Primary and lower-secondary teachers want a small robot car that a pupil programs through a BBC micro:bit. It should follow a taped line, report how far off an obstacle is, and recognise objects with an AI vision camera. Pupils aim the camera, and it must stay where they leave it. The car runs indoors on tables and floors, on printed mats. It is carried about, leaned on and stored in trays.

We are an educational-robot company with assembly benches and a soldering line. Within reach are moulders, machinists, sheet-metal, stamping, casting, extrusion and printing firms, circuit-board houses and catalogue suppliers.

| Item | Target or limit |
|---|---|
| Volume | 3,000 a year |
| Size, camera at any angle | 120 wide, 145 long, 200 mm high |
| Mass | 320 g |
| Speed, level floor | 0.15 to 0.25 m/s |
| Full-speed reversal | must not fall over |
| Floor | mat edges up to 1 mm |
| Line | black tape, 19 mm |
| Running time | 1.5 h at 3.5 W average, 3.7 V supply |
| Charging | overnight (12 h), by micro USB |
| Camera aim | level ahead to straight down |
| Hand on camera | 10 N anywhere; it may turn, nothing may bend |
| Battery safety | survives reversed insertion; plastic touching it UL 94 V-0 |
| Factory cost | €60 without the micro:bit |

It must accept:
- the micro:bit V2: 51.6 × 42 × 1.6 mm, edge contacts at 1.27 mm pitch, buttons and lamps in view, removable
- the vision module our lessons use: 52 × 43 × 13.4 mm with a 2 inch screen behind, thumb wheels standing out over its top edge, two M4 holes 16 mm apart, 5 V, 0.3 A
- two 9 g hobby servos with three-pin 2.54 mm plugs
- I2C accessories with four-pin 2.5 mm plugs
- building-brick pins: 4.8 mm holes on an 8 mm grid

## Design

## What the classroom does to it

I work with a car of 250 g, or 2.45 N. Driving loads are small, so a hand is the real load case: 10 N on the camera, which stands at the end of the longest lever. The other hard case is a pupil's program that reverses both wheels at full speed, because a short, tall car can rear up.

## Two driven wheels and a ball

Four driven wheels would fit in 145 mm, but they need two more 10 g motors, draw more current and scrub sideways in every turn. Two wheels steered by their speed difference, with a ball caster 68.5 mm ahead of the axle, turn on the spot.

The tyres are 43.4 mm across and 17.5 wide, with their middles 87.5 apart. That makes the car 105 wide.

The caster must climb a 1 mm mat edge. With the centre of mass about 26 mm ahead of the axle (an estimate), the ball carries 2.45 × 26/68.5 = 0.93 N. A 12 mm ball at a 1 mm step needs 0.66 of its load as push, or 0.62 N. Shared by two wheels of 21.7 mm radius, that is 6.7 mN·m each. The caster's cup clears the floor by 1.8 mm.

## Circuit boards as the chassis

A moulded tray under the electronics would add about 17 g (98 × 82 × 2 mm of ABS) and a large mould, and the circuit board would still be needed. So the 1.6 mm FR4 main board is the chassis. It is 67.6 mm wide between the wheels, 1.2 mm from each tyre, and widens to 82 ahead of them.

A second board stands on four 35 mm pillars and carries the charger, the protection and the cell. Its underside is 8.3 mm above the tyres, so it can be 80 wide. The gap leaves 23.8 mm over the motor saddles for plugs, leads and a finger.

The micro:bit stands upright in an edge socket near the nose, buttons forward. Its USB socket reaches 63.9 mm up, and whatever measures distance must look over it.

## Gearing for a calm reversal

An N20 gearmotor at 110:1 turns at 91 rpm free: 91/60 × π × 43.4 = 207 mm/s. The same motor at 50:1 would give 0.46 m/s, far over the limit.

It is rated at 27 mN·m, four times what the mat edge asks. Stalled, it could give 82 mN·m, enough to lift the nose hard. The driver therefore limits each motor to 0.27 A, or about 30 mN·m.

The motors lie in line on the main board, each under a moulded saddle with two screws from below. The wheel presses onto the D shaft and runs on the motor's own plain bushes, 10 mm outside the gearbox face. A separate axle bearing would cost more and have to be aligned.

## One cell

Three AA cells side by side are about 43.5 mm wide before any walls, and only 40 mm of deck lies behind the mast's foot. They also weigh about 24 g more. One 18650 cell of 2.2 Ah at 3.7 V holds 8.1 Wh, or 2.3 h at 3.5 W. It lies across the deck over the axle.

A reverse guard, a cut-out and a 3 A fuse sit on the deck board. Motors 0.53, boost converter 1.0, regulator 0.4, buzzer 0.1 and servos 0.96 add up to 2.99 A, so nothing is left for another load.

## Looking down, ahead and up

Four reflective sensors hang under the nose, their faces 8.6 mm above the floor, each with its own trimmer. The inner two have 21.2 mm between their facing sides, so they straddle 19 mm tape. The outer two show how far the car has strayed.

For distance I take a bought ultrasonic module, since infrared reflection changes with an obstacle's colour. It hangs on a mast, its cans' lower edges at 73.9 mm, 10 above the micro:bit's USB socket.

## A camera that stays put

A servo would cost mass, current and money for an angle that a pupil can set by hand. A fixed link cannot look both ahead and down. I use two bought torque hinges of 0.06 N·m each. The camera needs about 0.045 kg × 9.81 × 0.045 m = 0.02 N·m, so they hold it six times over.

They also protect the mast. Above the pin, a fore-and-aft push turns the camera once force times lever reaches 120 N·mm. The worst 10 N push is therefore 12 mm above the pin, or 39 mm above the mast's narrowest line. There the two sensor openings leave 14.4 mm of 1.9 mm sheet, with a section modulus of 14.4 × 1.9²/6 = 8.7 mm³. The stress is 390/8.7 = 45 MPa. Lower down, where a slot for the sensor's solder joints leaves 16 mm, it is 460/9.6 = 48 MPa. 5052-H32 yields at about 190 MPa.

The hinges join a lower plate on the mast to a yoke. The camera is two nested aluminium channels: a 1.9 mm frame that carries the module, and a 1.52 mm cover.

## Processes at 3,000 a year

The cost aim settles how the brackets are made and what is bought; duty settles most of the materials:
- **Brackets** are laser-cut 5052, bent and tapped where needed, then anodised. No stamping dies have to be paid off. The small hinge plate is milled from thick plate instead. Openings close to the mast's bend are milled after bending.
- **Hubs and saddles** are ABS, 6,000 of each a year, which pays for moulds. Both are shaped to draw without slides.
- **Caster cup and lid** are acetal, for sliding balls.
- **Cell holder** is ABS V0. It is the one plastic piece that needs slides, for its contact seats.
- **Tyres** are natural rubber, moulded 1 mm under the rim so that they grip.
- **Bought** are the motors, hinges, pillars, sensors, connectors and screws.

## Keeping the cell's lead out of the wrong socket

On the main board the supply lead, the motor leads and the signal leads use three different plug families, so the live end of the cell's lead fits no motor socket or port. The rangefinder and camera leads pass through a 9 × 4 mm notch in the deck's front edge. A loop between the decks lets their plugs be drawn and pays out as the camera tips.

## Assembly and service

1. Solder the boards. Fill the caster with its balls, close it and screw it under the nose.
2. Press each motor into its saddle, screw it down and plug it in. Plug in the board ends of the rangefinder and camera leads too, before the deck covers them.
3. Fit the pillars, then the deck with its holder, and plug in the supply at the rear edge.
4. Add the mast with the rangefinder, then the hinge, then the camera.
5. Press on the wheels. Plug in the micro:bit and the cell, and set the trimmers over a line.

The cell lifts out by a fingertip notch. Four screws free the deck, once its leads are unplugged.

## Check against the brief

- **Size: met.** 105 wide of 120. The camera's thumb wheels reach 69 mm from the hinge axis, so the worst angles give 128 long of 145 and 178 high of 200.
- **Mass: met.** 250 g by my estimate, nearer 280 by the drawn volumes and catalogue weights, of 320; to be weighed.
- **Speed: met at 3.7 V,** 0.21 m/s of 0.15 to 0.25. About 0.24 on a full 4.2 V cell and 0.17 on one run down to 3.0 V leave little for the scatter of such motors, so a speed tolerance has to be agreed.
- **Reversal: to be tested.** I estimate 11° of nose lift, 16° on a full cell, against a balance point of 28° with the camera upright. Tipped back over the deck, the camera lowers it to about 20°; the lift there must be worked out, and may call for a stop behind upright or a skid. There is no tail skid; gearing and current limit do the work.
- **Mat edge: met.** 1.8 mm under the cup for a 1 mm edge; the push needs a grip of 0.62/1.52 = 0.41, which clean rubber has.
- **Line: to be tested** on real tape.
- **Running time: met at 3.5 W,** 2.3 h against 1.5. With motors, lamps, camera and controller all at rated draw, about 5 W, the margin is nearly gone.
- **Charging: met.** 2.2 Ah at 0.3 A is 7.3 h plus the final taper, of 12 h.
- **Camera aim: met.** It tips 126° forward of upright. Looking straight down, it hangs only 1.3 mm above the level of the rangefinder's cans and may return false echoes; steeper still, it blocks them. Range readings with the camera down are to be tested; if they fail, the hinge must sit higher.
- **Hand on camera: met by calculation for fore-and-aft pushes on the centre line in free travel; to be tested off centre, sideways and at the stops.** The forward stop is two screw heads against the rangefinder's rims, a poor place for a hard push: what they carry must be worked out, or the hinge plate given a stop.
- **Leaning on it: not shown.** The load has to be asked for, then the motor shafts, saddles and boards checked.
- **Battery safety: not shown yet.** The reverse guard must cover the charger too, and be tried with a reversed cell. The holder's ABS must be rated V-0 at its thinnest wall, under 1.2 mm.
- **micro:bit and vision module: met.** The slot is 51.9 mm wide for 51.6, and the frame 55.4 inside for 52, with M4 holes 16 apart.
- **Servos: missed, and to be tested.** Both plug in, but they run at cell voltage, below the 4.8 V that such servos are usually made for; even a full cell gives only 4.2 V. Before release their header must get 5 V from a larger boost converter, with the current limits set anew so that the cell's fuse, plugs and power switch still carry no more than 3 A. Two servos that stall at 0.48 A each on 3.7 V would take 2 × 0.48 × 5/3.7 = 1.3 A at 5 V. Through a converter of 90% efficiency that is about 2 A from the cell, against the 0.96 A that they have now, so how the 3 A are shared has still to be worked out. Whether both servos then start together on a nearly empty cell is to be tested. The model has none of this yet: it still shows the servo header at cell voltage, with the smaller boost converter and the old current limits.
- **I2C accessories: met for one.** The rangefinder and camera take two of the three ports and leave 0.15 A for the third. Whether one port, for Molex 5264 plugs, will do is a question for the buyer.
- **Brick pins: met; a beam fits across the main board's holes only.** In each board the two holes are 2 × 20 = 40 mm apart, five pitches of 8. Only 0.6 mm further out on each side, they would no longer take one beam. A beam of six holes lies across the main board's pair. Right behind their sensors the inner trimmers would stand 3 mm in its way, so they sit further forward, between the solder joints of the inner and outer sensors, and clear it by over 1 mm. A longer beam would meet an outer trimmer. On the deck a beam across both holes would cover the leads' notch, so those holes take single pins.
- **Cost: not costed.** Quotes must be added up against €60 before release. Boards as chassis, cut brackets, bought hinges and wheels on the motor shafts serve it.

design.py (build123d, millimetres) builds the pieces and their assembly, and ends with product, the parts list, where each made piece names the folder of its shop programs. Its other words: bodies: what moves as one, the first standing still; joins: how the copies of a body hold; joints: a tree, each at 0 in the pose drawn; holds_by: the pair that keeps a setting, or hand, or load; stops: copies that meet at the end of a range; rolls: how it runs on the floor; springs: their two ends; cables: drawn only; order: each copy with the way it comes from, and how far; show: about six seconds of the product at work; along: threaded on before the wire is fixed; yearly: how many are made in a year; spec: the ratings, loads, sizes and flows of such a product; drives: what moves each axis. Part 1 of 2:

FILE: design.py
"""Micro:bit AI vision robot car: two circuit boards on pillars, two geared wheels, a ball caster and a tilting camera."""

import math
from collections import namedtuple

from build123d import *


# Wheels. The axle lies along x at y = 0; the nose points to -y.
WIDTH = 105
TYRE_D, TYRE_W, TYRE_SHOULDER = 43.4, 17.5, 3.5
TYRE_LIP_D, TYRE_LIP_W = 27.6, 2.8
GROOVES, GROOVE_W, GROOVE_DEPTH, GROOVE_WAVE, GROOVE_END_D, GROOVE_TIE = 22, 1.8, 1.2, 1.0, 37.2, 0.8
RIM_D, RIM_WALL, RIM_ROUND = 37.6, 1.4, 1
TYRE_STRETCH = 1.0  # the tyre is moulded this much under the rim and grips it
HUB_W = TYRE_W - 2 * TYRE_LIP_W
HUB_DISC, HUB_DISH_D, HUB_DISH, HUB_BOSS_D = 1.7, 22, 0.3, 7
HUB_BOSS_L, HUB_RIBS, HUB_RIB_W, HUB_RIB_H = 14.8, 6, 1.0, 6
HUB_PLAY, HUB_WEB = 0.1, 1.2  # the D bore has no draft, and the shaft's end stops on its floor
CRUSH_D, HUB_CRUSH, HUB_CRUSH_L, HUB_CRUSH_LEAD = 0.5, 0.1, 6.5, 1  # straight ribs in the bore, 0.2 tight across the shaft
HUB_SLIT_W, HUB_SLIT_L = 1.0, 6.2
AXLE_Z = TYRE_D / 2
WHEEL_X = (WIDTH - TYRE_W) / 2

# N20 gearmotor and its saddle
MOTOR_W, MOTOR_H, GEARBOX_L, CAN_L, CAP_L = 12, 10, 9, 13.8, 1.2
GEAR_PLATES = [(0, 1), (5.2, 5.9), (8.2, GEARBOX_L)]  # behind the face
SHAFT_D, SHAFT_FLAT, SHAFT_L = 3, 2.5, 10
MOTOR_BUSH_D, MOTOR_BUSH_H, MOTOR_HOLES, MOTOR_TAGS, MOTOR_TAG_L = 3.9, 0.6, 9, 7, 1.8
MOTOR_X = 33.7  # the gearbox's face
HUB_FLOOR = WHEEL_X + HUB_W / 2 - MOTOR_X - SHAFT_L  # behind the hub's face
SADDLE_X, SADDLE_L, SADDLE_WALL, SADDLE_PLAY = 27, 13.2, 1.2, 0.1
SADDLE_SCREW_Y, EAR_X, EAR_END, EAR_ROUND = 10.6, (-6, 2.8), 13.2, 1.5
SADDLE_BOSS_D, SADDLE_BOSS_H, SADDLE_PILOT_D, SADDLE_WEB = 4.6, 5.6, 1.75, 0.8  # for 2.2 tapping screws
PEG_X, PEG_HOLE_D, PEG_PLAY, PEG_L = -4.4, 2, 0.15, 1.4  # two pegs set the saddle, and with it the wheel, square on the board
SADDLE_RIB_W, SADDLE_RIB_L, SADDLE_RIB_H = 1.0, 6, 0.6
SADDLE_CRUSH, SADDLE_CRUSH_Y = 0.2, 4.8  # ribs under the roof, which the screws crush onto the gearbox's plates
SADDLE_GRIP, SADDLE_GRIP_D, SADDLE_GRIP_Z = 0.05, 0.8, (2.5, 4)  # ribs in the walls, with a lead-in between these heights, centre the motor and keep it in the saddle

# Main board
PCB = 1.6
BOARD_TOP = AXLE_Z - MOTOR_H / 2
BOARD_Z = BOARD_TOP - PCB
NOSE_Y, TAIL_Y = -77, 22
BOARD_HALF = [(22.5, NOSE_Y), (41, -55.5), (41, -23), (33.8, -23), (33.8, TAIL_Y)]
BOARD_ROUND = 1.5
BRICK_HOLE_D = 4.8  # for building-brick pins
BOARD_BRICK_HOLES = [(side * 20, -61.5) for side in (1, -1)]  # five pitches of 8 apart
M4_CLEAR, M3_CLEAR, M2_CLEAR, TAPPING_CLEAR = 4.3, 3.2, 2.2, 2.4

# Pillars and upper deck
PILLAR_AF, PILLAR_L, MAST_PILLAR_L, PILLAR_THREAD = 6, 35, 15, 7
PILLARS = [(side * 28, y) for y in (-35, 16.8) for side in (1, -1)]
MAST_PILLAR_X, MAST_PILLAR_Y = 20, -24.2
MAST_PILLARS = [(side * MAST_PILLAR_X, MAST_PILLAR_Y) for side in (1, -1)]
DECK_Z = BOARD_TOP + PILLAR_L
DECK_TOP = DECK_Z + PCB
DECK_HALF = [(31.5, -40), (40, -28), (40, 21.5)]
DECK_BRICK_HOLES = [(side * 20, -35.3) for side in (1, -1)]
DECK_NOTCH_W, DECK_NOTCH_L = 9, 4  # in the front edge, behind the controller: the two sensor leads are laid into it

# Caster
CASTER_Y, BALL_D, BALL_PLAY, BEARING_BALL_PLAY = -68.5, 12, 0.15, 0.1
CUP_D, CUP_BOTTOM, CUP_ROUND, LID_T = 15.8, 1.8, 1.2, 1
CUP_TOP = BOARD_Z - LID_T
CUP_EAR_X, CUP_EAR_W, CUP_EAR_BOTTOM, CUP_EAR_ROUND = 10.4, 5.8, 4.3, 2.2
CASTER_SCREW_X, CASTER_PILOT_D, CASTER_PILOT_L = 8.1, 1.7, 8.2
BEARING_BALL_D, WINDOW_W, WINDOW_Z, LID_TAB_H = 4, 3, 9.7, 0.9
BEARING_BALL_Z = CUP_TOP - BEARING_BALL_D / 2
BEARING_BALL_R = math.sqrt(((BALL_D + BEARING_BALL_D) / 2) ** 2 - (BEARING_BALL_Z - BALL_D / 2) ** 2)

# Parts soldered to the boards
FLOOR_SENSORS = [(-25.5, -65.8), (-13.1, -72.3), (13.1, -72.3), (25.5, -65.8)]
SENSOR_W, SENSOR_L, SENSOR_H, SENSOR_LEADS = 5, 6.5, 6.5, (2.4, 2.8)
SENSOR_RECESS = (5.4, 3, 0.2)  # in each side: length, height, depth
TRIMMERS = [(-29.8, -61), (-19.2, -70), (19.2, -70), (29.8, -61)]  # the inner two stand clear of the sensors' leads and of a beam across the brick holes
TRIMMER_D, TRIMMER_H, KNOB_D, KNOB_H, KNOB_RIBS = 6.5, 2.7, 6, 5.3, 20
LAMPS = [(side * 34.4, -45.4) for side in (1, -1)]  # the row of leads
LAMP_D, LAMP_FLANGE_D, LAMP_L, LAMP_PITCH = 7.8, 8.8, 10.7, 1.7
EDGE_Y, EDGE_L, EDGE_W, EDGE_H, EDGE_DEPTH = -50.3, 56.6, 6, 10.8, 6.3
EDGE_WAYS, EDGE_PITCH, EDGE_TAIL = 40, 1.27, 1.2  # micro:bit edge connector
# Three kinds of plug, so that the cell's lead fits no motor socket and no port, and a motor's lead no supply
Wafer = namedtuple("Wafer", "pitch wide high end offset plug_top pin hole")
SPOX = Wafer(2.5, 4.9, 6, 2.45, 0.65, 8.5, 0.64, 0.85)  # Molex 5267 and 5264
XH = Wafer(2.5, 5.75, 7, 2.45, -0.525, 9.8, 0.64, 1.0)  # JST XH
PH = Wafer(2, 4.5, 6, 1.95, -0.55, 8, 0.5, 0.75)  # JST PH
WAFER_FLOOR, WAFER_WALL, WAFER_SLOT = 1.2, 0.7, (0.9, 3.4)  # the slot in each end wall: width, depth
PORTS = [(34.4, -27, 0), (-37.6, -37.6, 90), (3.5, -15.2, 0)]  # I2C: left, right, rangefinder (x, y, turn)
DECK_SOCKET = (-16.5, -16)
SUPPLY_SOCKET = (DECK_SOCKET[0], 17.4, 0)  # at the rear edge, where a finger reaches it
MOTOR_SOCKETS = [(side * 13.5, 10, 0) for side in (1, -1)]
HEADER_AT = (37.2, -36.2)
RECEIVER_AT, RECEIVER_PITCH = (-35.4, -27), 2.54
SWITCH_AT, SWITCH_SIZE, SWITCH_PITCH, SWITCH_TRAVEL = (0, TAIL_Y - 3.6), (12.7, 6.9, 7), 4.7, 4
USB_AT, USB_SIZE = (-38.1, 8.5), (7.5, 5.2, 2.5)

# Servo header
PIN_HEADER_P = 2.54  # pitch of the pins and of the rows
PIN_HEADER_N = 3  # pins in a row
PIN_HEADER_ROWS = 2  # rows
PIN_HEADER_L = 7.62  # length of the plastic bar
PIN_HEADER_WIDE = 5.08  # width of the plastic bar
PIN_HEADER_BAR = 2.54  # thickness of the plastic bar along the pins
PIN_HEADER_PIN = 0.64  # side of the square pin
PIN_HEADER_OUT = 6  # length of pin that mates, beyond the bar
PIN_HEADER_TAIL = 3  # pin below the board's top
PIN_HEADER_ANGLE = 0  # 0 straight, 90 angled
PIN_HEADER_BACK = 0  # from the front board row to the bar, when angled

# Controller (BBC micro:bit)
BIT_W, BIT_H, BIT_ROUND = 51.6, 42, 3
BIT_Z = BOARD_TOP + EDGE_H - EDGE_DEPTH
BIT_RINGS, BIT_RING_Z, BIT_RING_D = (-21.4, -11.4, 0, 11.4, 21.4), 7.1, 4
BIT_BUTTON_X, BIT_BUTTON_Z, BIT_LED_PITCH, BIT_LED_Z = 20.1, 21.1, (4.05, 4.2), 20.6
BIT_PEG_HOLES, BIT_PEG_HOLE_D = [(side * x, z) for x, z in ((3.1, 40.7), (24.4, BIT_BUTTON_Z)) for side in (1, -1)], 0.7
BUTTON_W, BUTTON_H, BUTTON_RIVETS = 6, 3, 4.4

# Cell holder for one 18650 cell
CELL_D, CELL_L = 18.4, 65
HOLDER_L, HOLDER_W, HOLDER_H, HOLDER_ROUND, HOLDER_FLOOR = 75.6, 22.6, 18.8, 5, 1.2
HOLDER_IN_L, HOLDER_IN_W, HOLDER_WALL_H, HOLDER_DRAFT = 70.6, 18.7, 16.8, 0.6
HOLDER_SLOT_X, HOLDER_SLOT_Z = 32.7, 7
FRONT_NOTCH = (13.4, 8)  # width, and height of its floor
REAR_NOTCH = (18, 3)  # lets a fingertip under the cell
CATCH_X, CATCH_L, CATCH_Y, CATCH_Z = 17, 8, 8.6, (12, 14, 14.6)
HOLDER_SCREWS = [(28, 6.8), (-26, -6.8)]  # unevenly placed: the holder goes on one way round only
CELL_Z = HOLDER_FLOOR + CELL_D / 2
POST_X = HOLDER_IN_L / 2 + (CELL_Z - HOLDER_FLOOR) * math.tan(math.radians(HOLDER_DRAFT))  # a post's inner face at the cell's axis
EYELET_D, EYELET_BORE, EYELET_HEAD_D, EYELET_HEAD, EYELET_ROLL, EYELET_WEB, EYELET_SINK_D = 3, 2.2, 5, 0.5, 0.7, 1.3, 8
TAG_T, TAG_D, TAG_TAIL_W, TAG_TAIL_L = 0.38, 9, 1.5, 13.4
TAG_X = HOLDER_IN_L / 2 - TAG_T / 2
SPRING_D, SPRING_WIRE, SPRING_FREE = 8, 0.7, 7  # its bore passes the eyelet and a 6 mm anvil
CELL_PLUS_X = POST_X - TAG_T - EYELET_HEAD
SPRING_L = POST_X - TAG_T + CELL_PLUS_X - CELL_L

# Mast bracket and rangefinder; heights from the underside of the foot
SHEET, THICK_SHEET = 1.52, 1.9
MAST_T = THICK_SHEET
MAST_Y, MAST_Z = -33.2, DECK_TOP + MAST_PILLAR_L
MAST_W, MAST_H, MAST_FOOT, MAST_SHOULDER, MAST_TOP_W, MAST_ROUND = 50.4, 32.5, 14.4, 24.2, 17, 3
CAN_X, CAN_Z, CAN_HOLE_D = 13.1, 13.6, 18
MAST_SLOT_Z, MAST_SLOT_L, MAST_SLOT_W = 5.1, 13.6, 3.4
SONAR_SCREWS = [(side * 21, CAN_Z + z) for z in (-8.6, 8.6) for side in (1, -1)]
SONAR_W, SONAR_H, SONAR_CAN_D, SONAR_CAN_L, SONAR_MOUTH_D, SONAR_RING_H, SONAR_BASE = 46, 20.4, 16, 12.7, 13, 0.8, 3
MOUNT_X, MOUNT_Z = 8, 28  # two M4, 16 apart, tapped in the sheet

# Friction hinge: two bought torque hinges between a plate and a yoke
PLATE_BOSS_D, PLATE_BOSS_H = 7, 2.5  # the plate stands off the mast on two bosses
PLATE_W, PLATE_BELOW, PLATE_ABOVE, PLATE_ROUND = 26.8, 3.6, 9.8, 2  # lower plate, from its M4 holes
PLATE_BACK_Y = MAST_Y - PLATE_BOSS_H
LEAF_SCREW_Z, LEAF_PITCH, CURL_X, CURL_W = 7.3, 4, 6.8, 13
PIN_D, PIN_L, PIN_HEAD_D, PIN_HEAD_L, PIN_FLATS = 3, 13, 5, 11.2, (0.3, -1.7)
PIN_X = CURL_X + CURL_W / 2  # the pin's shoulder lies against the curl
CURL_T, CURL_ANGLE, LEAF_L = 0.6, 300, 7.9
CURL_R = PIN_D / 2  # the grip is set and the pin greased by the hinge's maker; drawn size on size
HINGE_Y, HINGE_Z = PLATE_BACK_Y - CURL_R, 108.9
TILT = 46  # forward of upright
TILT_RANGE = (-177.3, 80.3)  # from there: back until the frame lies on the cell holder, down until the board screws meet the rims of the transducers
ARM_SCREWS, ARM_HOLE_D = (17.8, 21.8), 2.4  # the holes take up 0.4 between the two hinges
YOKE_HALF = [(14, 3.1), (14, -2.6), (24.6, -2.6), (24.6, 2.2), (13, 13), (13, 19.2)]
YOKE_ROUND = 1.8

# Camera; heights from the lower edge of its frame, depths from the frame's back
CAMERA_RISE = 24.6  # from the hinge's axis
CAMERA_H, CAMERA_DEPTH, COVER_W = 38.8, 15.5, 62.8
COVER_PLAY = 0.3  # a side, for the scatter of two bent channels; the four screws draw the ears in
FRAME_W = COVER_W - 2 * (SHEET + COVER_PLAY)
FRAME_FLANGE = 12
FRAME_WINDOW, FRAME_WINDOW_Z, FRAME_WINDOW_ROUND = (41, 30.6), 21.1, 3  # the lit area of a 2 inch screen; it leaves a rail of 5.8 over the tab
FRAME_NECK, FRAME_LOBE_R, FRAME_MOUNT_Z, FRAME_ARCH = (18.3, -5.5), 5, -11.3, 3.1
BOARD_SCREW_Z = -3
SIDE_SCREWS, SIDE_SCREW_DEPTH, COVER_EAR_R = (3, 35.8), 8, 3
COVER_LOWER = [(26.2, 0), (26.2, 9), (13.6, 9), (10, 12.6)]
COVER_UPPER = [(26.4, CAMERA_H), (21.6, 34), (14.6, 34), (13.1, 35.5), (5.2, 35.5), (3.6, 32.3)]
COVER_WINDOW = [(5.5, 29.4), (22, 29.4), (22, 14.2), (11.6, 14.2), (5.5, 20.3)]
COVER_HOLES, COVER_HOLE_D = [(side * 12, 32.2) for side in (1, -1)], 1.8
LENS_Z, LENS_D, LENS_HOLE_D = 24.3, 7.2, 8.2
MODULE_W, MODULE_Z, MODULE_TAB_W, MODULE_TAB_Z = 52, (1.9, 36.8), 23.2, -6.5
STANDOFF_D, STANDOFF_L = 6.4, 6  # two spacers, soldered to the module
MODULE_DEPTH = THICK_SHEET + STANDOFF_L
SCREEN_T, SCREEN_GLASS = 4.8, 0.2  # the glass stays 1 clear of the frame
DIAL_X, DIAL_Z, DIAL_R = 17.6, 34.2, 7.9
DIAL_RIB, DIAL_RIB_W = [(3.6, 2.9), (0, 4.3)], 0.7  # the chevron on each switch's cover: end, apex
CAMERA_SOCKET_X = 18.1

# Cross-head screws: thread, head diameter, head height
M4_HEAD, M3_HEAD, M2_WAFER_HEAD, TAPPING_HEAD = (4, 7, 2.3), (3, 5.2, 1.7), (2, 3.6, 0.9), (2.2, 4.2, 1.8)
M2_FLAT_HEAD = (2, 3.8, 0.9)  # ISO 7046
NUT_AF, NUT_H = 4, 1.6

UP = (Align.CENTER, Align.CENTER, Align.MIN)
DOWN = (Align.CENTER, Align.CENTER, Align.MAX)


def slope(degrees):
    return math.tan(math.radians(degrees))


def both_sides(half):
    """A closed outline from its +x half."""
    return [*half, *((-x, y) for x, y in reversed(half) if x)]


def grid(pitch_x, pitch_y, count_x, count_y, at=(0, 0)):
    return [(at[0] + (i - (count_x - 1) / 2) * pitch_x, at[1] + (k - (count_y - 1) / 2) * pitch_y) for k in range(count_y) for i in range(count_x)]


def wafer_pins(kind, ways, x=0, y=0, turn=0):
    return [tuple((Location((x, y, 0), (0, 0, turn)) * Pos(*at)).position)[:2] for at in grid(kind.pitch, 0, ways, 1)]


def header_pins():
    return grid(PIN_HEADER_P, PIN_HEADER_P, PIN_HEADER_ROWS, PIN_HEADER_N, HEADER_AT)


# ---------------------------------------------------------------- boards

def board_lead_holes():
    """Plated holes of the main board, by diameter."""
    return {
        0.8: [p for at in FLOOR_SENSORS for p in grid(*SENSOR_LEADS, 2, 2, at)] + [p for at in LAMPS for p in grid(LAMP_PITCH, 0, 4, 1, at)] + grid(RECEIVER_PITCH, 0, 3, 1, RECEIVER_AT),
        XH.hole: wafer_pins(XH, 2, *SUPPLY_SOCKET) + header_pins(),
        SPOX.hole: [p for at in PORTS for p in wafer_pins(SPOX, 4, *at)],
        PH.hole: [p for at in MOTOR_SOCKETS for p in wafer_pins(PH, 2, *at)],
        1.6: grid(SWITCH_PITCH, 0, 3, 1, SWITCH_AT),
    }


def board_screw_holes():
    return {M4_CLEAR: PILLARS, TAPPING_CLEAR: grid(2 * SADDLE_X, 2 * SADDLE_SCREW_Y, 2, 2) + grid(2 * CASTER_SCREW_X, 0, 2, 1, (0, CASTER_Y)),
            PEG_HOLE_D: grid(2 * (SADDLE_X + PEG_X), 2 * SADDLE_SCREW_Y, 2, 2), BRICK_HOLE_D: BOARD_BRICK_HOLES}


def make_main_board():
    with BuildPart() as board:
        with BuildSketch() as outline:
            Polygon(*both_sides(BOARD_HALF), align=None)
            fillet(outline.vertices(), BOARD_ROUND)
            for d, places in (*board_screw_holes().items(), *board_lead_holes().items()):
                with Locations(*places):
                    Circle(d / 2, mode=Mode.SUBTRACT)
        extrude(amount=PCB)
    return board.part


def deck_screw_holes():
    """The deck is fitted with its parts downward, so its own x is the car's -x."""
    return {M4_CLEAR: PILLARS + MAST_PILLARS, M2_CLEAR: [(-x, y) for x, y in HOLDER_SCREWS], BRICK_HOLE_D: DECK_BRICK_HOLES}


def deck_lead_holes():
    return {SPOX.hole: wafer_pins(SPOX, 2, -DECK_SOCKET[0], DECK_SOCKET[1]), 1.9: grid(2 * TAG_X, 0, 2, 1)}


def make_deck_board():
    with BuildPart() as board:
        with BuildSketch() as outline:
            Polygon(*both_sides(DECK_HALF), align=None)
            with Locations((0, DECK_HALF[0][1])):
                Rectangle(DECK_NOTCH_W, 2 * DECK_NOTCH_L, mode=Mode.SUBTRACT)
            fillet(outline.vertices(), BOARD_ROUND)
            for d, places in (*deck_screw_holes().items(), *deck_lead_holes().items()):
                with Locations(*places):
                    Circle(d / 2, mode=Mode.SUBTRACT)
        extrude(amount=PCB)
    return board.part


# ---------------------------------------------------------------- wheels and drives

def tread_groove():
    """One wavy groove, standing out along +x, down to the carcass."""
    half, floor = TYRE_W / 2, TYRE_D / 2 - GROOVE_DEPTH
    with BuildPart() as groove:
        with BuildSketch(Plane.YZ.offset(TYRE_LIP_D / 2)):
            with BuildLine():
                for y in (-GROOVE_W / 2, GROOVE_W / 2):
                    ThreePointArc((y, -half - 1), (y - GROOVE_WAVE, -half / 2), (y, 0))
                    ThreePointArc((y, 0), (y + GROOVE_WAVE, half / 2), (y, half + 1))
                for z in (-half - 1, half + 1):
                    Line((-GROOVE_W / 2, z), (GROOVE_W / 2, z))
            make_face()
        extrude(amount=TYRE_D / 2)
        with BuildSketch(Plane.XZ):
            tie = [(floor + GROOVE_DEPTH / 2, GROOVE_TIE / 2), (floor, GROOVE_TIE / 2), (floor, half - TYRE_SHOULDER + 0.5), (GROOVE_END_D / 2, half - 0.3), (GROOVE_END_D / 2, half + 2), (0, half + 2)]
            Polygon(*tie, *((r, -z) for r, z in reversed(tie)), align=None)
        revolve(axis=Axis.Z, mode=Mode.SUBTRACT)
    return groove.part


def make_tyre():
    groove = tread_groove()
    with BuildPart() as tyre:
        with BuildSketch(Plane.XZ) as section:
            with Locations((TYRE_LIP_D / 2, 0)):
                Rectangle((TYRE_D - TYRE_LIP_D) / 2, TYRE_W, align=(Align.MIN, Align.CENTER))
            fillet(section.vertices().group_by(Axis.X)[-1], TYRE_SHOULDER)
            RectangleRounded(RIM_D - TYRE_STRETCH, HUB_W, RIM_ROUND, mode=Mode.SUBTRACT)
        revolve(axis=Axis.Z)
        with Locations(Rot(0, 0, 180 / GROOVES)), PolarLocations(0, GROOVES):
            add(groove, mode=Mode.SUBTRACT)
    return tyre.part


def shaft_section(play):
    """The motor's 3 mm shaft, 2.5 over its flat."""
    with BuildSketch() as section:
        Circle((SHAFT_D + play) / 2)
        with Locations((0, SHAFT_FLAT - (SHAFT_D - play) / 2)):
            Rectangle(SHAFT_D, SHAFT_D, align=(Align.CENTER, Align.MIN), mode=Mode.SUBTRACT)
    return section.sketch


def make_wheel_hub():
    """The outer face lies on z = 0; rim, ribs and boss stand toward the motor, along +z. The flat is toward +y."""
    bore = shaft_section(HUB_PLAY)
    with BuildPart() as hub:
        with BuildSketch(Plane.XZ) as section:
            rim, boss = RIM_D / 2, HUB_BOSS_D / 2
            Polygon((0, 0), (boss, 0), (boss + HUB_DISH, HUB_DISH), (HUB_DISH_D / 2 - HUB_DISH, HUB_DISH), (HUB_DISH_D / 2, 0), (rim - HUB_W * slope(0.6), 0), (rim, HUB_W - RIM_ROUND), (rim - RIM_ROUND * 0.6, HUB_W),
                    (rim - RIM_WALL, HUB_W), (rim - RIM_WALL - HUB_W * slope(1), HUB_DISC), (boss, HUB_DISC), (boss - HUB_BOSS_L * slope(1), HUB_BOSS_L), (0, HUB_BOSS_L), align=None)
            fillet(section.vertices().filter_by(lambda v: v.Y == 0 and v.X > HUB_DISH_D / 2 + 1), RIM_ROUND)
        revolve(axis=Axis.Z)
        with BuildSketch(Plane.XY.offset(HUB_DISC)):
            with PolarLocations((boss + rim - RIM_WALL) / 2, HUB_RIBS):
                Rectangle(rim - RIM_WALL - boss + 1, HUB_RIB_W)
        extrude(amount=HUB_RIB_H, taper=0.6)
        # the keyhole in the face
        extrude(bore, amount=HUB_FLOOR - HUB_WEB, taper=1, mode=Mode.SUBTRACT)
        with BuildSketch():
            with Locations((0, -HUB_SLIT_L / 2)):
                Rectangle(HUB_SLIT_W, HUB_SLIT_L)
        extrude(amount=HUB_DISC, taper=1, mode=Mode.SUBTRACT)
        # blind D bore in a closed boss: the flat carries the torque, four crush ribs hold the shaft
        extrude(Pos(0, 0, HUB_BOSS_L) * bore, amount=HUB_FLOOR - HUB_BOSS_L, mode=Mode.SUBTRACT)
        sunk = CRUSH_D / 2 - HUB_CRUSH
        ribs = [*PolarLocations(SHAFT_D / 2 + sunk, 2, 225, 180), *grid(SHAFT_D / 2, 0, 2, 1, (0, SHAFT_FLAT - SHAFT_D / 2 + sunk))]
        with Locations((0, 0, HUB_FLOOR + HUB_CRUSH_L)), Locations(*ribs):
            Cylinder(CRUSH_D / 2, HUB_CRUSH_L, align=DOWN)
            Cone(CRUSH_D / 2, sunk - HUB_PLAY, HUB_CRUSH_LEAD, align=UP)
        with Locations((0, 0, HUB_BOSS_L)):
            Cone(0.9, SHAFT_D / 2 + 0.4, 1, align=DOWN, mode=Mode.SUBTRACT)  # lead-in
    return hub.part


def gear_outline(teeth, module=0.2):
    turn = 2 * math.pi / teeth
    return [(module * (teeth / 2 + rise) * math.cos(turn * (k + part)), module * (teeth / 2 + rise) * math.sin(turn * (k + part))) for k in range(teeth) for part, rise in ((0, -1.2), (0.35, 1), (0.65, 1))]


def make_gearmotor_gearbox():
    """The face lies on z = 0 and the shaft points to +z."""
    # of the four spur stages only the output gear is drawn
    with BuildPart() as gearbox:
        for front, back in GEAR_PLATES:
            with BuildSketch(Plane.XY.offset(-back)):
                RectangleRounded(MOTOR_W, MOTOR_H, 0.6)
            extrude(amount=back - front)
        with Locations((4.6, -3.6), (-4.6, 3.6)):
            Cylinder(1.1, GEARBOX_L, align=DOWN)  # posts
        Cylinder(MOTOR_BUSH_D / 2, MOTOR_BUSH_H, align=UP)
        Cylinder(SHAFT_D / 2 + 0.03, 4, mode=Mode.SUBTRACT)
        with GridLocations(MOTOR_HOLES, 0, 2, 1):
            Cylinder(0.8, 3, mode=Mode.SUBTRACT)
    return gearbox.part


def make_gearmotor():
    """The can behind the gearbox."""
    with BuildPart() as motor:
        with BuildSketch(Plane.XY.offset(-GEARBOX_L)):
            Circle(MOTOR_W / 2)
            Rectangle(MOTOR_W, MOTOR_H, mode=Mode.INTERSECT)
        extrude(amount=-CAN_L)
    return motor.part


def make_gearmotor_cap():
    with BuildPart() as cap:
        with BuildSketch(Plane.XY.offset(-GEARBOX_L - CAN_L)):
            Circle(MOTOR_W / 2)
            Rectangle(MOTOR_W, MOTOR_H, mode=Mode.INTERSECT)
        extrude(amount=-CAP_L)
        with Locations((0, 0, -GEARBOX_L - CAN_L - CAP_L)):
            Cylinder(2.5, 1.2, align=DOWN)  # rear bush
            with GridLocations(MOTOR_TAGS, 0, 2, 1):
                Box(0.3, 1.5, MOTOR_TAG_L, align=DOWN)
    return cap.part


def make_gearmotor_shaft():
    with BuildPart() as shaft:
        with BuildSketch(Plane.XY.offset(-GEAR_PLATES[0][1] - 0.1)):
            Polygon(*gear_outline(34), align=None)
        extrude(amount=-1.6)
        with Locations((0, 0, SHAFT_L)):
            Cylinder(SHAFT_D / 2, SHAFT_L + GEAR_PLATES[1][0] - 0.1, align=DOWN)
        chamfer(shaft.edges().sort_by(Axis.Z)[-1], 0.3)
        with Locations((0, SHAFT_FLAT - SHAFT_D / 2, MOTOR_BUSH_H + 0.2)):
            Box(SHAFT_D, SHAFT_D, SHAFT_L, align=(Align.CENTER, Align.MIN, Align.MIN), mode=Mode.SUBTRACT)
    return shaft.part


def saddle_tunnel():
    """The room for the gearmotor under the saddle."""
    half = (MOTOR_W + SADDLE_PLAY) / 2
    with BuildPart() as tunnel:
        with BuildSketch(Plane.YZ):
            Polygon(*both_sides([(half + MOTOR_H * slope(0.6), 0), (half, MOTOR_H)]), align=None)
        extrude(amount=SADDLE_L, both=True)
    return tunnel.part


def saddle_hood():
    top, wide = MOTOR_H + SADDLE_WALL, MOTOR_W + SADDLE_PLAY + 2 * SADDLE_WALL
    with BuildPart() as hood:
        with BuildSketch():
            Rectangle(SADDLE_L, wide + 2 * top * slope(1))
        with BuildSketch(Plane.XY.offset(top)):
            Rectangle(SADDLE_L - 2 * top * slope(2.1), wide)
        loft()
        fillet(hood.edges().filter_by(Axis.X).group_by(Axis.Z)[-1], 1)
    return hood.part


def make_motor_saddle():
    """Stands on z = 0; +x is toward the wheel."""
    hood, tunnel, face = saddle_hood(), saddle_tunnel(), MOTOR_X - SADDLE_X
    with BuildPart() as saddle:
        add(hood)
        with BuildSketch():
            with Locations((sum(EAR_X) / 2, 0)):
                RectangleRounded(EAR_X[1] - EAR_X[0], 2 * EAR_END, EAR_ROUND)
        extrude(amount=SADDLE_WALL, taper=1)
        # a boss on each ear, tied to the hood by a web
        with GridLocations(0, 2 * SADDLE_SCREW_Y, 1, 2):
            Cone(SADDLE_BOSS_D / 2 + SADDLE_BOSS_H * slope(1), SADDLE_BOSS_D / 2, SADDLE_BOSS_H, align=UP)
        with BuildSketch():
            Rectangle(SADDLE_WEB + 2 * SADDLE_BOSS_H * slope(1), 2 * SADDLE_SCREW_Y)
        extrude(amount=SADDLE_BOSS_H - 1, taper=1)
        add(tunnel, mode=Mode.SUBTRACT)
        # two ribs stand between the gearbox's plates and hold it along the axle
        with BuildSketch(Plane.XY.offset(MOTOR_H)):
            with Locations((face - GEAR_PLATES[0][1] - SADDLE_PLAY - SADDLE_RIB_W / 2, 0), (face - GEAR_PLATES[1][0] + SADDLE_PLAY + SADDLE_RIB_W / 2, 0)):
                Rectangle(SADDLE_RIB_W, SADDLE_RIB_L)
        extrude(amount=-SADDLE_RIB_H)
        with BuildSketch(Plane.YZ):
            with Locations(*grid(2 * SADDLE_CRUSH_Y, 0, 2, 1, (0, MOTOR_H - SADDLE_CRUSH + CRUSH_D / 2))):
                Circle(CRUSH_D / 2)
        extrude(amount=SADDLE_L / 2 - SADDLE_WALL / 2, both=True)
        low, high = SADDLE_GRIP_Z
        with Locations(*((x, side * (MOTOR_W / 2 - SADDLE_GRIP + SADDLE_GRIP_D / 2), high) for x in (PEG_X, face - sum(GEAR_PLATES[1]) / 2) for side in (1, -1))):
            Cylinder(SADDLE_GRIP_D / 2, MOTOR_H - high, align=UP)
            Cone(SADDLE_GRIP_D / 8, SADDLE_GRIP_D / 2, high - low, align=DOWN)
        with GridLocations(0, 2 * SADDLE_SCREW_Y, 1, 2):
            Cylinder(SADDLE_PILOT_D / 2, SADDLE_BOSS_H, align=UP, mode=Mode.SUBTRACT)
            with Locations((PEG_X, 0)):
                Cylinder((PEG_HOLE_D - PEG_PLAY) / 2, PEG_L, align=DOWN)
        chamfer(saddle.edges().filter_by(GeomType.CIRCLE).group_by(Axis.Z)[0], 0.3)
    return saddle.part


# ---------------------------------------------------------------- caster

def caster_outline():
    with BuildSketch() as outline:
        Circle(CUP_D / 2)
        RectangleRounded(2 * CUP_EAR_X, CUP_EAR_W, CUP_EAR_ROUND)
    return outline.sketch


def caster_cup_blank():
    """The outside of the cup, with z = 0 on the floor."""
    with BuildPart() as blank:
        with Locations((0, 0, CUP_BOTTOM)):
            Cone(CUP_D / 2 - (CUP_TOP - CUP_BOTTOM) * slope(1), CUP_D / 2, CUP_TOP - CUP_BOTTOM, align=UP)
        fillet(blank.edges().filter_by(GeomType.CIRCLE).sort_by(Axis.Z)[0], CUP_ROUND)
        with BuildSketch(Plane.XY.offset(CUP_TOP)):
            RectangleRounded(2 * CUP_EAR_X, CUP_EAR_W, CUP_EAR_ROUND)
        extrude(amount=CUP_EAR_BOTTOM - CUP_TOP, taper=0.8)
    return blank.part


def caster_windows():
    with BuildPart() as windows:
        with BuildSketch(Plane.XY.offset(CUP_TOP)):
            with PolarLocations(BEARING_BALL_R + CUP_D / 4, 4, 45):
                Rectangle(CUP_D / 2, WINDOW_W)
        extrude(amount=WINDOW_Z - CUP_TOP, taper=1)
    return windows.part


def make_caster_cup():
    blank, windows, seat = caster_cup_blank(), caster_windows(), BALL_D / 2 + BALL_PLAY
    pocket, deep = BEARING_BALL_D / 2 + BEARING_BALL_PLAY, CUP_TOP - WINDOW_Z
    with BuildPart() as cup:
        add(blank)
        with BuildSketch(Plane.XZ):
            with BuildLine():
                lip = math.sqrt(seat ** 2 - (BALL_D / 2 - CUP_BOTTOM - 0.5) ** 2)
                RadiusArc((lip, CUP_BOTTOM + 0.5), (seat, BALL_D / 2), -seat)
                Polyline((seat, BALL_D / 2), (seat + (CUP_TOP - BALL_D / 2) * slope(0.6), CUP_TOP), (0, CUP_TOP), (0, CUP_BOTTOM), (lip, CUP_BOTTOM), (lip, CUP_BOTTOM + 0.5))
            make_face()
        revolve(axis=Axis.Z, mode=Mode.SUBTRACT)
        # pockets for the four bearing balls, each with its window
        with Locations((0, 0, WINDOW_Z)), PolarLocations(BEARING_BALL_R, 4, 45):
            Cone(pocket, pocket + deep * slope(0.6), deep, align=UP, mode=Mode.SUBTRACT)
        add(windows, mode=Mode.SUBTRACT)
        with Locations((0, 0, CUP_TOP)), GridLocations(2 * CASTER_SCREW_X, 0, 2, 1):
            Cylinder(CASTER_PILOT_D / 2, CASTER_PILOT_L, align=DOWN, mode=Mode.SUBTRACT)
    return cup.part


def make_caster_lid():
    """Its face on the board is z = 0; four tabs on the other side enter the cup's windows."""
    outline = caster_outline()
    with BuildPart() as lid:
        extrude(outline, amount=LID_T)
        with BuildSketch(Plane.XY.offset(LID_T)):
            with PolarLocations(CUP_D / 2, 4, 45):
                Rectangle(2, WINDOW_W - 0.4)
            Circle(CUP_D / 2, mode=Mode.INTERSECT)
        extrude(amount=LID_TAB_H)
        with GridLocations(2 * CASTER_SCREW_X, 0, 2, 1):
            Cylinder(TAPPING_CLEAR / 2, LID_T, align=UP, mode=Mode.SUBTRACT)
    return lid.part


def make_ball(d):
    with BuildPart() as ball:
        Sphere(d / 2)
    return ball.part


# ---------------------------------------------------------------- cell holder

def catch_window():
    """The room under one catch, open through the floor."""
    wall = HOLDER_IN_W / 2 + 0.15
    with BuildPart() as window:
        with BuildSketch(Plane.YZ):
            Polygon((CATCH_Y - CATCH_Z[1] * slope(3), 0), (wall + CATCH_Z[0] * slope(HOLDER_DRAFT), 0), (wall, CATCH_Z[0]), (CATCH_Y, CATCH_Z[1]), align=None)
        extrude(amount=CATCH_L, both=True)
        with BuildSketch(Plane.XZ):
            Polygon(*both_sides([(CATCH_L / 2 + CATCH_Z[1] * slope(3) + 0.1, 0), (CATCH_L / 2 + 0.1, CATCH_Z[1])]), align=None)
        extrude(amount=HOLDER_W, both=True, mode=Mode.INTERSECT)
    return window.part


def catch_places():
    return [Rot(0, 0, turn) * Pos(x, 0, 0) for turn in (0, 180) for x in (-CATCH_X, CATCH_X)]


def finger_notch(wide, floor):
    """What is cut from a side wall, with its corners rounded."""
    with BuildSketch(Plane.XZ) as notch:
        Polygon(*both_sides([(wide / 2, floor), (wide / 2 + 0.2, HOLDER_WALL_H), (wide / 2 + 2, HOLDER_WALL_H), (wide / 2 + 2, HOLDER_H)]), align=None)
        fillet(notch.vertices().filter_by(lambda v: abs(v.X) < wide / 2 + 1), 1)
    return notch.sketch


def make_cell_holder():
    lean, window, notches = slope(HOLDER_DRAFT), catch_window(), (finger_notch(*FRONT_NOTCH), finger_notch(*REAR_NOTCH))
    with BuildPart() as catch:
        with BuildSketch(Plane.YZ):
            back = HOLDER_IN_W / 2 + 0.5
            Polygon((back, CATCH_Z[0]), (HOLDER_IN_W / 2 + 0.15, CATCH_Z[0]), (CATCH_Y, CATCH_Z[1]), (CATCH_Y + 0.02, CATCH_Z[2]), (back, HOLDER_WALL_H - 0.2), align=None)
        extrude(amount=CATCH_L / 2, both=True)
    with BuildPart() as holder:
        with BuildSketch(Plane.YZ) as end:
            Polygon(*both_sides([(HOLDER_W / 2, 0), (HOLDER_W / 2 - HOLDER_H * slope(1), HOLDER_H)]), align=None)
            fillet(end.vertices().group_by(Axis.Y)[-1], HOLDER_ROUND)
        extrude(amount=HOLDER_L / 2, both=True)
        # seen from the front: two posts and the side walls
        with BuildSketch(Plane.XZ) as side:
            post = [(HOLDER_L / 2, 0), (HOLDER_L / 2 - HOLDER_H * lean, HOLDER_H), (HOLDER_IN_L / 2 + (HOLDER_H - HOLDER_FLOOR) * lean, HOLDER_H), (HOLDER_IN_L / 2 + (HOLDER_SLOT_Z - HOLDER_FLOOR) * lean, HOLDER_SLOT_Z)]
            wall = [(HOLDER_SLOT_X + 0.2, HOLDER_SLOT_Z), (HOLDER_SLOT_X, HOLDER_WALL_H)]
            Polygon(*both_sides(post + wall), align=None)
            fillet(side.vertices().filter_by(lambda v: abs(abs(v.X) - HOLDER_SLOT_X) < 0.01), HOLDER_ROUND - 1)
        extrude(amount=HOLDER_W, both=True, mode=Mode.INTERSECT)
        for notch, y in zip(notches, (-1, 1)):
            extrude(notch, amount=HOLDER_W, dir=(0, y, 0), mode=Mode.SUBTRACT)
        with BuildSketch(Plane.XY.offset(HOLDER_FLOOR)):
            Rectangle(HOLDER_IN_L, HOLDER_IN_W)
        with BuildSketch(Plane.XY.offset(HOLDER_FLOOR + HOLDER_H)):
            Rectangle(HOLDER_IN_L + 2 * HOLDER_H * lean, HOLDER_IN_W + 2 * HOLDER_H * lean)
        loft(mode=Mode.SUBTRACT)
        with Locations(*catch_places()):
            add(catch.part)
            add(window, mode=Mode.SUBTRACT)
        with Locations(*HOLDER_SCREWS):
            Cylinder(M2_CLEAR / 2 + 0.1, HOLDER_FLOOR, align=UP, mode=Mode.SUBTRACT)
            with Locations((0, 0, HOLDER_FLOOR)):
                Cone(M2_FLAT_HEAD[0] / 2, M2_FLAT_HEAD[1] / 2, M2_FLAT_HEAD[2], align=DOWN, mode=Mode.SUBTRACT)  # the heads lie flush, clear of the cell
        with GridLocations(HOLDER_IN_L - 1, 0, 2, 1):
            Box(1.2, TAG_TAIL_W + 0.7, HOLDER_FLOOR, align=UP, mode=Mode.SUBTRACT)  # the tags' tails pass here
        with Locations(*eyelet_places()):
            Cylinder(EYELET_D / 2 + 0.05, EYELET_WEB + 1, align=DOWN, mode=Mode.SUBTRACT)
            Cylinder(EYELET_SINK_D / 2, 2, align=UP, mode=Mode.SUBTRACT)
    return holder.part


def eyelet_places():
    """The floor of each post's counterbore, with z outward."""
    return [Rot(0, 0, turn) * Location((POST_X + EYELET_WEB, 0, CELL_Z), (0, 90, 0)) for turn in (0, 180)]


def make_cell_tag():
    with BuildPart() as tag:
        with BuildSketch() as outline:
            Circle(TAG_D / 2)
            with Locations((0, -TAG_TAIL_L / 2)):
                Rectangle(TAG_TAIL_W, TAG_TAIL_L)
            fillet(outline.vertices().filter_by(lambda v: v.Y < -1), 0.4)
            Circle(EYELET_D / 2 + 0.05, mode=Mode.SUBTRACT)
        extrude(amount=TAG_T)
    return tag.part


def make_eyelet():
    """As set: the flange stands on z = 0, on the tag; the other end is rolled over in the post's counterbore."""
    grip = EYELET_WEB + TAG_T
    with BuildPart() as eyelet:
        Cylinder(EYELET_HEAD_D / 2, EYELET_HEAD, align=UP)
        Cylinder(EYELET_D / 2, grip, align=DOWN)
        with Locations((0, 0, -grip)):
            Cylinder(EYELET_HEAD_D / 2 - 0.2, EYELET_ROLL, align=DOWN)
        Cylinder(EYELET_BORE / 2, 10, mode=Mode.SUBTRACT)
        ends = eyelet.edges().filter_by(GeomType.CIRCLE).group_by(Axis.Z)
        fillet(ends[0] + ends[-1], 0.35)
    return eyelet.part


def make_cell_spring():
    with BuildPart() as spring:
        Cylinder(SPRING_D / 2, SPRING_L, align=UP)
        Cylinder(SPRING_D / 2 - SPRING_WIRE, SPRING_L, align=UP, mode=Mode.SUBTRACT)
    return spring.part


def make_cell():
    with BuildPart() as cell:
        Cylinder(CELL_D / 2, CELL_L - 1.2, align=UP)
        fillet(cell.edges().filter_by(GeomType.CIRCLE), 0.5)
        Cylinder(3.3, CELL_L, align=UP)  # plus button
    return cell.part


# ---------------------------------------------------------------- mast and rangefinder

def mast_face():
    """The upright of the mast bracket, with y = 0 at the underside of its foot."""
    with BuildSketch() as face:
        Polygon(*both_sides([(MAST_W / 2, 0), (MAST_W / 2, MAST_SHOULDER), (MAST_TOP_W / 2, MAST_H)]), align=None)
        fillet(face.vertices().filter_by(lambda v: v.Y > 1), MAST_ROUND)
    return face.sketch


def mast_foot():
    """The foot, with y = 0 at the front of the upright."""
    with BuildSketch() as foot:
        Rectangle(MAST_W, MAST_FOOT, align=(Align.CENTER, Align.MIN))
        fillet(foot.vertices().group_by(Axis.Y)[-1], 1.5)
        with Locations(*grid(2 * MAST_PILLAR_X, 0, 2, 1, (0, MAST_PILLAR_Y - MAST_Y))):
            Circle(M4_CLEAR / 2, mode=Mode.SUBTRACT)
    return foot.sketch


def make_mast_bracket():
    """The front lies on z = 0 and the foot points to +z."""
    face, foot = mast_face(), mast_foot()
    with BuildPart() as mast:
        extrude(face, amount=MAST_T)
        extrude(Plane.XZ * foot, amount=MAST_T, dir=(0, 1, 0))
        corner = mast.edges().filter_by(Axis.X).filter_by(lambda e: abs(e.center().Y - e.center().Z) < 0.01).sort_by(Axis.Z)
        fillet(corner[-1], MAST_T)
        fillet(mast.edges().filter_by(Axis.X).filter_by(lambda e: e.center().Y + e.center().Z < 0.01), 2 * MAST_T)
        with BuildSketch():
            with Locations(*grid(2 * CAN_X, 0, 2, 1, (0, CAN_Z))):
                Circle(CAN_HOLE_D / 2)
            with Locations((0, MAST_SLOT_Z)):
                SlotOverall(MAST_SLOT_L, MAST_SLOT_W)
            with Locations(*SONAR_SCREWS):
                Circle(1)  # M2
            with Locations(*grid(2 * MOUNT_X, 0, 2, 1, (0, MOUNT_Z))):
                Circle(2)  # M4
        extrude(amount=2 * MAST_T, mode=Mode.SUBTRACT)
    return mast.part


def make_rangefinder_board():
    """In the mast bracket's frame, with its front on z = 0."""
    with BuildPart() as board:
        with BuildSketch():
            with Locations((0, CAN_Z)):
                RectangleRounded(SONAR_W, SONAR_H, 1)
            with Locations(*SONAR_SCREWS):
                Circle(M2_CLEAR / 2, mode=Mode.SUBTRACT)
        extrude(amount=PCB)
        with Locations((0, 0, PCB)):
            with Locations((-12, CAN_Z), (12, CAN_Z)):
                Box(4, 9, 1.6, align=UP)  # transmitter and amplifier
            with Locations((0, CAN_Z + 3)):
                Box(6.5, 4.4, 1.1, align=UP)  # processor
            with Locations(*grid(34, 2.4, 2, 5, (0, CAN_Z)), *grid(14, 2.4, 2, 3, (0, CAN_Z + 3))):
                Box(2, 1.25, 0.9, align=UP)  # resistors and capacitors
        with Locations(*wafer_pins(SPOX, 4, 0, MAST_SLOT_Z)):
            Cone(0.4, 0.8, 1.1, align=DOWN)  # solder joints of the socket
    return board.part


def make_transducer():
    with BuildPart() as can:
        Cylinder(SONAR_CAN_D / 2, SONAR_CAN_L - SONAR_RING_H, align=UP)
        with Locations((0, 0, SONAR_BASE)):
            Cylinder(SONAR_MOUTH_D / 2, SONAR_CAN_L, align=UP, mode=Mode.SUBTRACT)
    return can.part


def make_transducer_horn():
    with BuildPart() as horn:
        Cylinder(4.8, 3, align=UP)  # piezo element
        with Locations((0, 0, 3)):
            Cone(1, 3.8, 2.2, align=UP)
        with Locations((0, 0, 3.8)):
            Cone(0.4, 3.4, 1.4, align=UP, mode=Mode.SUBTRACT)
    return horn.part


def make_transducer_mesh():
    with BuildPart() as mesh:
        Cylinder(SONAR_CAN_D / 2, SONAR_RING_H, align=UP)
        Cylinder(SONAR_MOUTH_D / 2, SONAR_RING_H, align=UP, mode=Mode.SUBTRACT)
        fillet(mesh.edges().filter_by(GeomType.CIRCLE).group_by(Axis.Z)[-1], 0.4)
        with BuildSketch():
            with GridLocations(1.4, 0, 9, 1):
                Rectangle(0.12, SONAR_CAN_D)
            with GridLocations(0, 1.4, 1, 9):
                Rectangle(SONAR_CAN_D, 0.12)
            Circle(SONAR_MOUTH_D / 2 + 0.5, mode=Mode.INTERSECT)
        extrude(amount=0.15)
    return mesh.part


# ---------------------------------------------------------------- friction hinge

def leaf_screws(at=0):
    return grid(LEAF_PITCH, 0, 3, 1, (at, LEAF_SCREW_Z))


def make_hinge_plate():
    """The origin lies between its M4 holes, on its back; the bosses stand toward -z."""
    with BuildPart() as plate:
        with BuildSketch():
            with Locations((0, (PLATE_ABOVE - PLATE_BELOW) / 2)):
                RectangleRounded(PLATE_W, PLATE_ABOVE + PLATE_BELOW, PLATE_ROUND)
            with Locations(*leaf_screws(-CURL_X), *leaf_screws(CURL_X)):
                Circle(1, mode=Mode.SUBTRACT)  # M2
        extrude(amount=THICK_SHEET)
        with GridLocations(2 * MOUNT_X, 0, 2, 1):
            Cylinder(PLATE_BOSS_D / 2, PLATE_BOSS_H, align=DOWN)
            Hole(M4_CLEAR / 2)
    return plate.part


def curl_holes():
    """From the start of the curl."""
    return [(x, y + MAST_Z + MOUNT_Z - HINGE_Z) for x, y in leaf_screws()]


def make_hinge_curl():
    """The leaf lies on z = 0 and runs to -y; the curl rises from y = 0."""
    with BuildPart() as curl:
        with BuildSketch():
            Rectangle(CURL_W, LEAF_L, align=(Align.CENTER, Align.MAX))
            with Locations(*curl_holes()):
                Circle(M2_CLEAR / 2, mode=Mode.SUBTRACT)
        extrude(amount=CURL_T)
        revolve(curl.faces().sort_by(Axis.Y)[-1], Axis((0, 0, CURL_T + CURL_R), (1, 0, 0)), CURL_ANGLE)
    return curl.part


def pin_holes():
    """Along the pin, from its shoulder."""
    return [PIN_X - x for x in ARM_SCREWS]


def make_hinge_pin():
    """The shoulder lies on z = 0, the journal runs to +z, and the flat that carries the yoke looks to +x."""
    with BuildPart() as pin:
        with BuildSketch(Plane.XZ) as section:
            Polygon((0, -PIN_HEAD_L), (PIN_HEAD_D / 2, -PIN_HEAD_L), (PIN_HEAD_D / 2, 0), (PIN_D / 2, 0), (PIN_D / 2, PIN_L), (0, PIN_L), align=None)
            chamfer(section.vertices().filter_by(lambda v: v.X > 0 and abs(v.Y) > 1), 0.4)
        revolve(axis=Axis.Z)
        for flat, way in zip(PIN_FLATS, (Align.MIN, Align.MAX)):
            with Locations((flat, 0, 0)):
                Box(PIN_HEAD_D, PIN_HEAD_D, PIN_HEAD_L, align=(way, Align.CENTER, Align.MAX), mode=Mode.SUBTRACT)
        with Locations(*(Location((0, 0, z), (0, 90, 0)) for z in pin_holes())):
            Cylinder(1, PIN_HEAD_D, mode=Mode.SUBTRACT)  # M2
    return pin.part

def yoke_mount_holes():
    return grid(2 * MOUNT_X, 0, 2, 1, (0, CAMERA_RISE + FRAME_MOUNT_Z))


def make_hinge_yoke():
    """The hinge's axis runs along x at y = 0, under the two arms."""
    with BuildPart() as yoke:
        with BuildSketch() as outline:
            Polygon(*both_sides(YOKE_HALF), align=None)
            fillet(outline.vertices().filter_by(lambda v: abs(v.Y - YOKE_HALF[0][1]) > 0.01), YOKE_ROUND)
            fillet(outline.vertices().filter_by(lambda v: abs(v.Y - YOKE_HALF[0][1]) < 0.01 and abs(v.X) < YOKE_HALF[0][0] + 0.01), 0.8)
            with Locations(*((side * x, 0) for x in ARM_SCREWS for side in (1, -1))):
                Circle(ARM_HOLE_D / 2, mode=Mode.SUBTRACT)
            with Locations(*yoke_mount_holes()):
                Circle(2, mode=Mode.SUBTRACT)  # M4
        extrude(amount=THICK_SHEET)
    return yoke.part


# ---------------------------------------------------------------- camera

def channel(width, flange, thickness):
    """A bent channel as long as the camera is high: the web lies on z = 0, the flanges rise."""
    with BuildPart() as bent:
        with BuildSketch(Plane.XZ):
            with Locations((0, flange)):
                RectangleRounded(width, 2 * flange, 2 * thickness)
                RectangleRounded(width - 2 * thickness, 2 * (flange - thickness), thickness, mode=Mode.SUBTRACT)
            Rectangle(width, flange, align=(Align.CENTER, Align.MIN), mode=Mode.INTERSECT)
        extrude(amount=-CAMERA_H)
    return bent.part


def frame_tab():
    lobe = MOUNT_X + FRAME_LOBE_R
    with BuildSketch() as tab:
        Polygon(*both_sides([(lobe, FRAME_MOUNT_Z), (lobe, FRAME_NECK[1]), (FRAME_NECK[0], 0)]), align=None)
        with Locations((0, FRAME_MOUNT_Z)):
            SlotCenterToCenter(2 * MOUNT_X, 2 * FRAME_LOBE_R)
        # the arch between the lobes clears the rangefinder if the camera is screwed straight to the mast
        arch = (MOUNT_X ** 2 + FRAME_ARCH ** 2 - FRAME_LOBE_R ** 2) / (2 * (FRAME_LOBE_R - FRAME_ARCH))
        with Locations((0, FRAME_MOUNT_Z - FRAME_ARCH - arch)):
            Circle(arch + 0.05, mode=Mode.SUBTRACT)
    return tab.sketch


def frame_board_holes():
    return grid(2 * MOUNT_X, 0, 2, 1, (0, BOARD_SCREW_Z))


def make_camera_frame():
    tab, bent = frame_tab(), channel(FRAME_W, FRAME_FLANGE, THICK_SHEET)
    with BuildPart() as frame:
        add(bent)
        extrude(tab, amount=THICK_SHEET, dir=(0, 0, 1))
        with BuildSketch():
            with Locations((0, FRAME_WINDOW_Z)):
                RectangleRounded(*FRAME_WINDOW, FRAME_WINDOW_ROUND)
            with Locations(*grid(2 * MOUNT_X, 0, 2, 1, (0, FRAME_MOUNT_Z))):
                Circle(M4_CLEAR / 2)
            with Locations(*frame_board_holes()):
                Circle(2)  # M4
        extrude(amount=THICK_SHEET, mode=Mode.SUBTRACT)
        with BuildSketch(Plane.YZ):
            with Locations(*((y, SIDE_SCREW_DEPTH) for y in SIDE_SCREWS)):
                Circle(1.5)  # M3, nearly four threads in the flange; they carry only the cover
        extrude(amount=FRAME_W, both=True, mode=Mode.SUBTRACT)
    return frame.part


def cover_side():
    """A flange of the cover: along the camera's height, and back from its front."""
    back = CAMERA_DEPTH - SIDE_SCREW_DEPTH
    with BuildSketch() as side:
        Rectangle(CAMERA_H, back, align=(Align.MIN, Align.MIN))
        with Locations(*((y, back) for y in SIDE_SCREWS)):
            Circle(COVER_EAR_R)
        fillet(side.vertices().filter_by(lambda v: abs(v.Y - back) < 0.01 and 1 < v.X < CAMERA_H - 1), 2)
    return side.sketch


def make_camera_cover():
    """The front lies on z = 0."""
    back = CAMERA_DEPTH - SIDE_SCREW_DEPTH
    side, bent = cover_side(), channel(COVER_W, back + COVER_EAR_R + 1, SHEET)
    with BuildPart() as cover:
        add(bent)
        extrude(Plane.YZ * side, amount=COVER_W, both=True, mode=Mode.INTERSECT)
        for edge, beyond in ((COVER_LOWER, -2), (COVER_UPPER, CAMERA_H + 2)):
            with BuildSketch() as notch:
                Polygon(*both_sides([(edge[0][0], beyond), *edge]), align=None)
                fillet(notch.vertices().filter_by(lambda v: 1 < v.Y < CAMERA_H - 1), 0.8)
            extrude(amount=SHEET, dir=(0, 0, 1), mode=Mode.SUBTRACT)
        with BuildSketch() as windows:
            Polygon(*reversed(COVER_WINDOW), align=None)
            fillet(windows.vertices(), 1.2)
            mirror(about=Plane.YZ)
            with Locations((0, LENS_Z)):
                Circle(LENS_HOLE_D / 2)
            with Locations(*COVER_HOLES):
                Circle(COVER_HOLE_D / 2)
        extrude(amount=SHEET, dir=(0, 0, 1), mode=Mode.SUBTRACT)
        with BuildSketch(Plane.YZ):
            with Locations(*((y, back) for y in SIDE_SCREWS)):
                Circle(M3_CLEAR / 2)
        extrude(amount=COVER_W, both=True, mode=Mode.SUBTRACT)
    return cover.part


def make_camera_board():
    """In the camera's frame, with its back on z = 0."""
    low, high = MODULE_Z
    with BuildPart() as board:
        with BuildSketch() as outline:
            Polygon(*both_sides([(MODULE_TAB_W / 2, MODULE_TAB_Z), (MODULE_TAB_W / 2, low), (MODULE_W / 2, low), (MODULE_W / 2, high)]), align=None)
            fillet(outline.vertices().filter_by(lambda v: abs(v.X) > MODULE_TAB_W), 1)
            fillet(outline.vertices().filter_by(lambda v: abs(v.X) < MODULE_TAB_W / 2 + 0.01), 3.5)
            with Locations(*frame_board_holes()):
                Circle(M4_CLEAR / 2, mode=Mode.SUBTRACT)
        extrude(amount=PCB)
        with Locations((0, 0, PCB)):
            with Locations((0, 9.4)):
                Box(16, 4, 1.2, align=UP)  # socket of the sensor's flexible lead
            with Locations((0, 15.5)):
                Box(8, 6, 1, align=UP)  # processor
            with Locations((0, 33.5)):
                Box(3, 2, 1, align=UP)  # microphone
    return board.part


def make_camera_lens():
    high = CAMERA_DEPTH - MODULE_DEPTH - PCB - 0.2
    with BuildPart() as lens:
        Box(8.5, 8.5, 3, align=UP)
        Cylinder(LENS_D / 2, high, align=UP)
        with Locations((0, 0, high)):
            Cone(0.5, 1, 0.5, align=DOWN, mode=Mode.SUBTRACT)
    return lens.part


def make_camera_screen():
    """A 2 inch screen on its carrier; the glass looks to -z."""
    with BuildPart() as screen:
        Box(MODULE_W - 1.5, MODULE_Z[1] - MODULE_Z[0] - 0.4, SCREEN_T, align=DOWN)
        with Locations(*((x, (MODULE_Z[1] - MODULE_Z[0]) / 2, -3.8) for x in (-7.3, 14.4))):
            Box(3.4, 1, 0.7, mode=Mode.SUBTRACT)  # catches of the bezel
        with Locations((0, FRAME_WINDOW_Z - CAMERA_H / 2, -SCREEN_T)):
            Box(*FRAME_WINDOW, SCREEN_GLASS, align=DOWN)
    return screen.part


def make_thumb_wheel():
    """The ribbed lever of a three-way switch; its nub points to +y."""
    with BuildPart() as wheel:
        with BuildSketch(Plane.XY.offset(0.6)):
            Circle(DIAL_R - 0.3)
            Rectangle(2 * DIAL_R, DIAL_R, align=(Align.CENTER, Align.MIN), mode=Mode.INTERSECT)
            with PolarLocations(DIAL_R - 0.4, 15, 13, 154, endpoint=True):
                Rectangle(1, 0.8)
            with Locations((0, DIAL_R - 0.2)):
                Trapezoid(4, 2, 75)
        extrude(amount=1.8)
        Cylinder(4, 0.6, align=UP)
    return wheel.part


def make_thumb_switch():
    """The steel cover over a thumb wheel."""
    with BuildPart() as switch:
        with BuildSketch(Plane.XY.offset(2.4)):
            with Locations((0, -0.8)):
                Circle(6.4)
            with Locations((0, -3.5)):
                Rectangle(14, 10, align=(Align.CENTER, Align.MIN), mode=Mode.INTERSECT)
        extrude(amount=0.9)
        fillet(switch.edges().filter_by(GeomType.CIRCLE).group_by(Axis.Z)[-1], 0.6)
        with BuildSketch(Plane.XY.offset(3.3)):
            Polygon(*both_sides([(x, y - DIAL_RIB_W) for x, y in reversed(DIAL_RIB)] + DIAL_RIB), align=None)
        extrude(amount=0.2)
    return switch.part


def make_usb_socket():
    """Micro-B; it lies on z = 0 with its mouth toward -y."""
    wide, deep, high = USB_SIZE
    with BuildPart() as socket:
        with BuildSketch(Plane.XZ) as shell:
            Polygon(*both_sides([(wide / 2, 0), (wide / 2, high - 0.9), (wide / 2 - 0.9, high)]), align=None)
            fillet(shell.vertices(), 0.3)
        extrude(amount=deep / 2, both=True)
        with Locations((0, -deep / 2, high / 2 - 0.1)):
            Box(wide - 1.6, 7, high - 0.8, mode=Mode.SUBTRACT)
        with Locations((0, 0, 0.9)):
            Box(5, 3.6, 0.6)  # tongue
    return socket.part


def make_chip_lamp(wide, high):
    with BuildPart() as lamp:
        Box(wide, high, 0.6, align=UP)
    return lamp.part
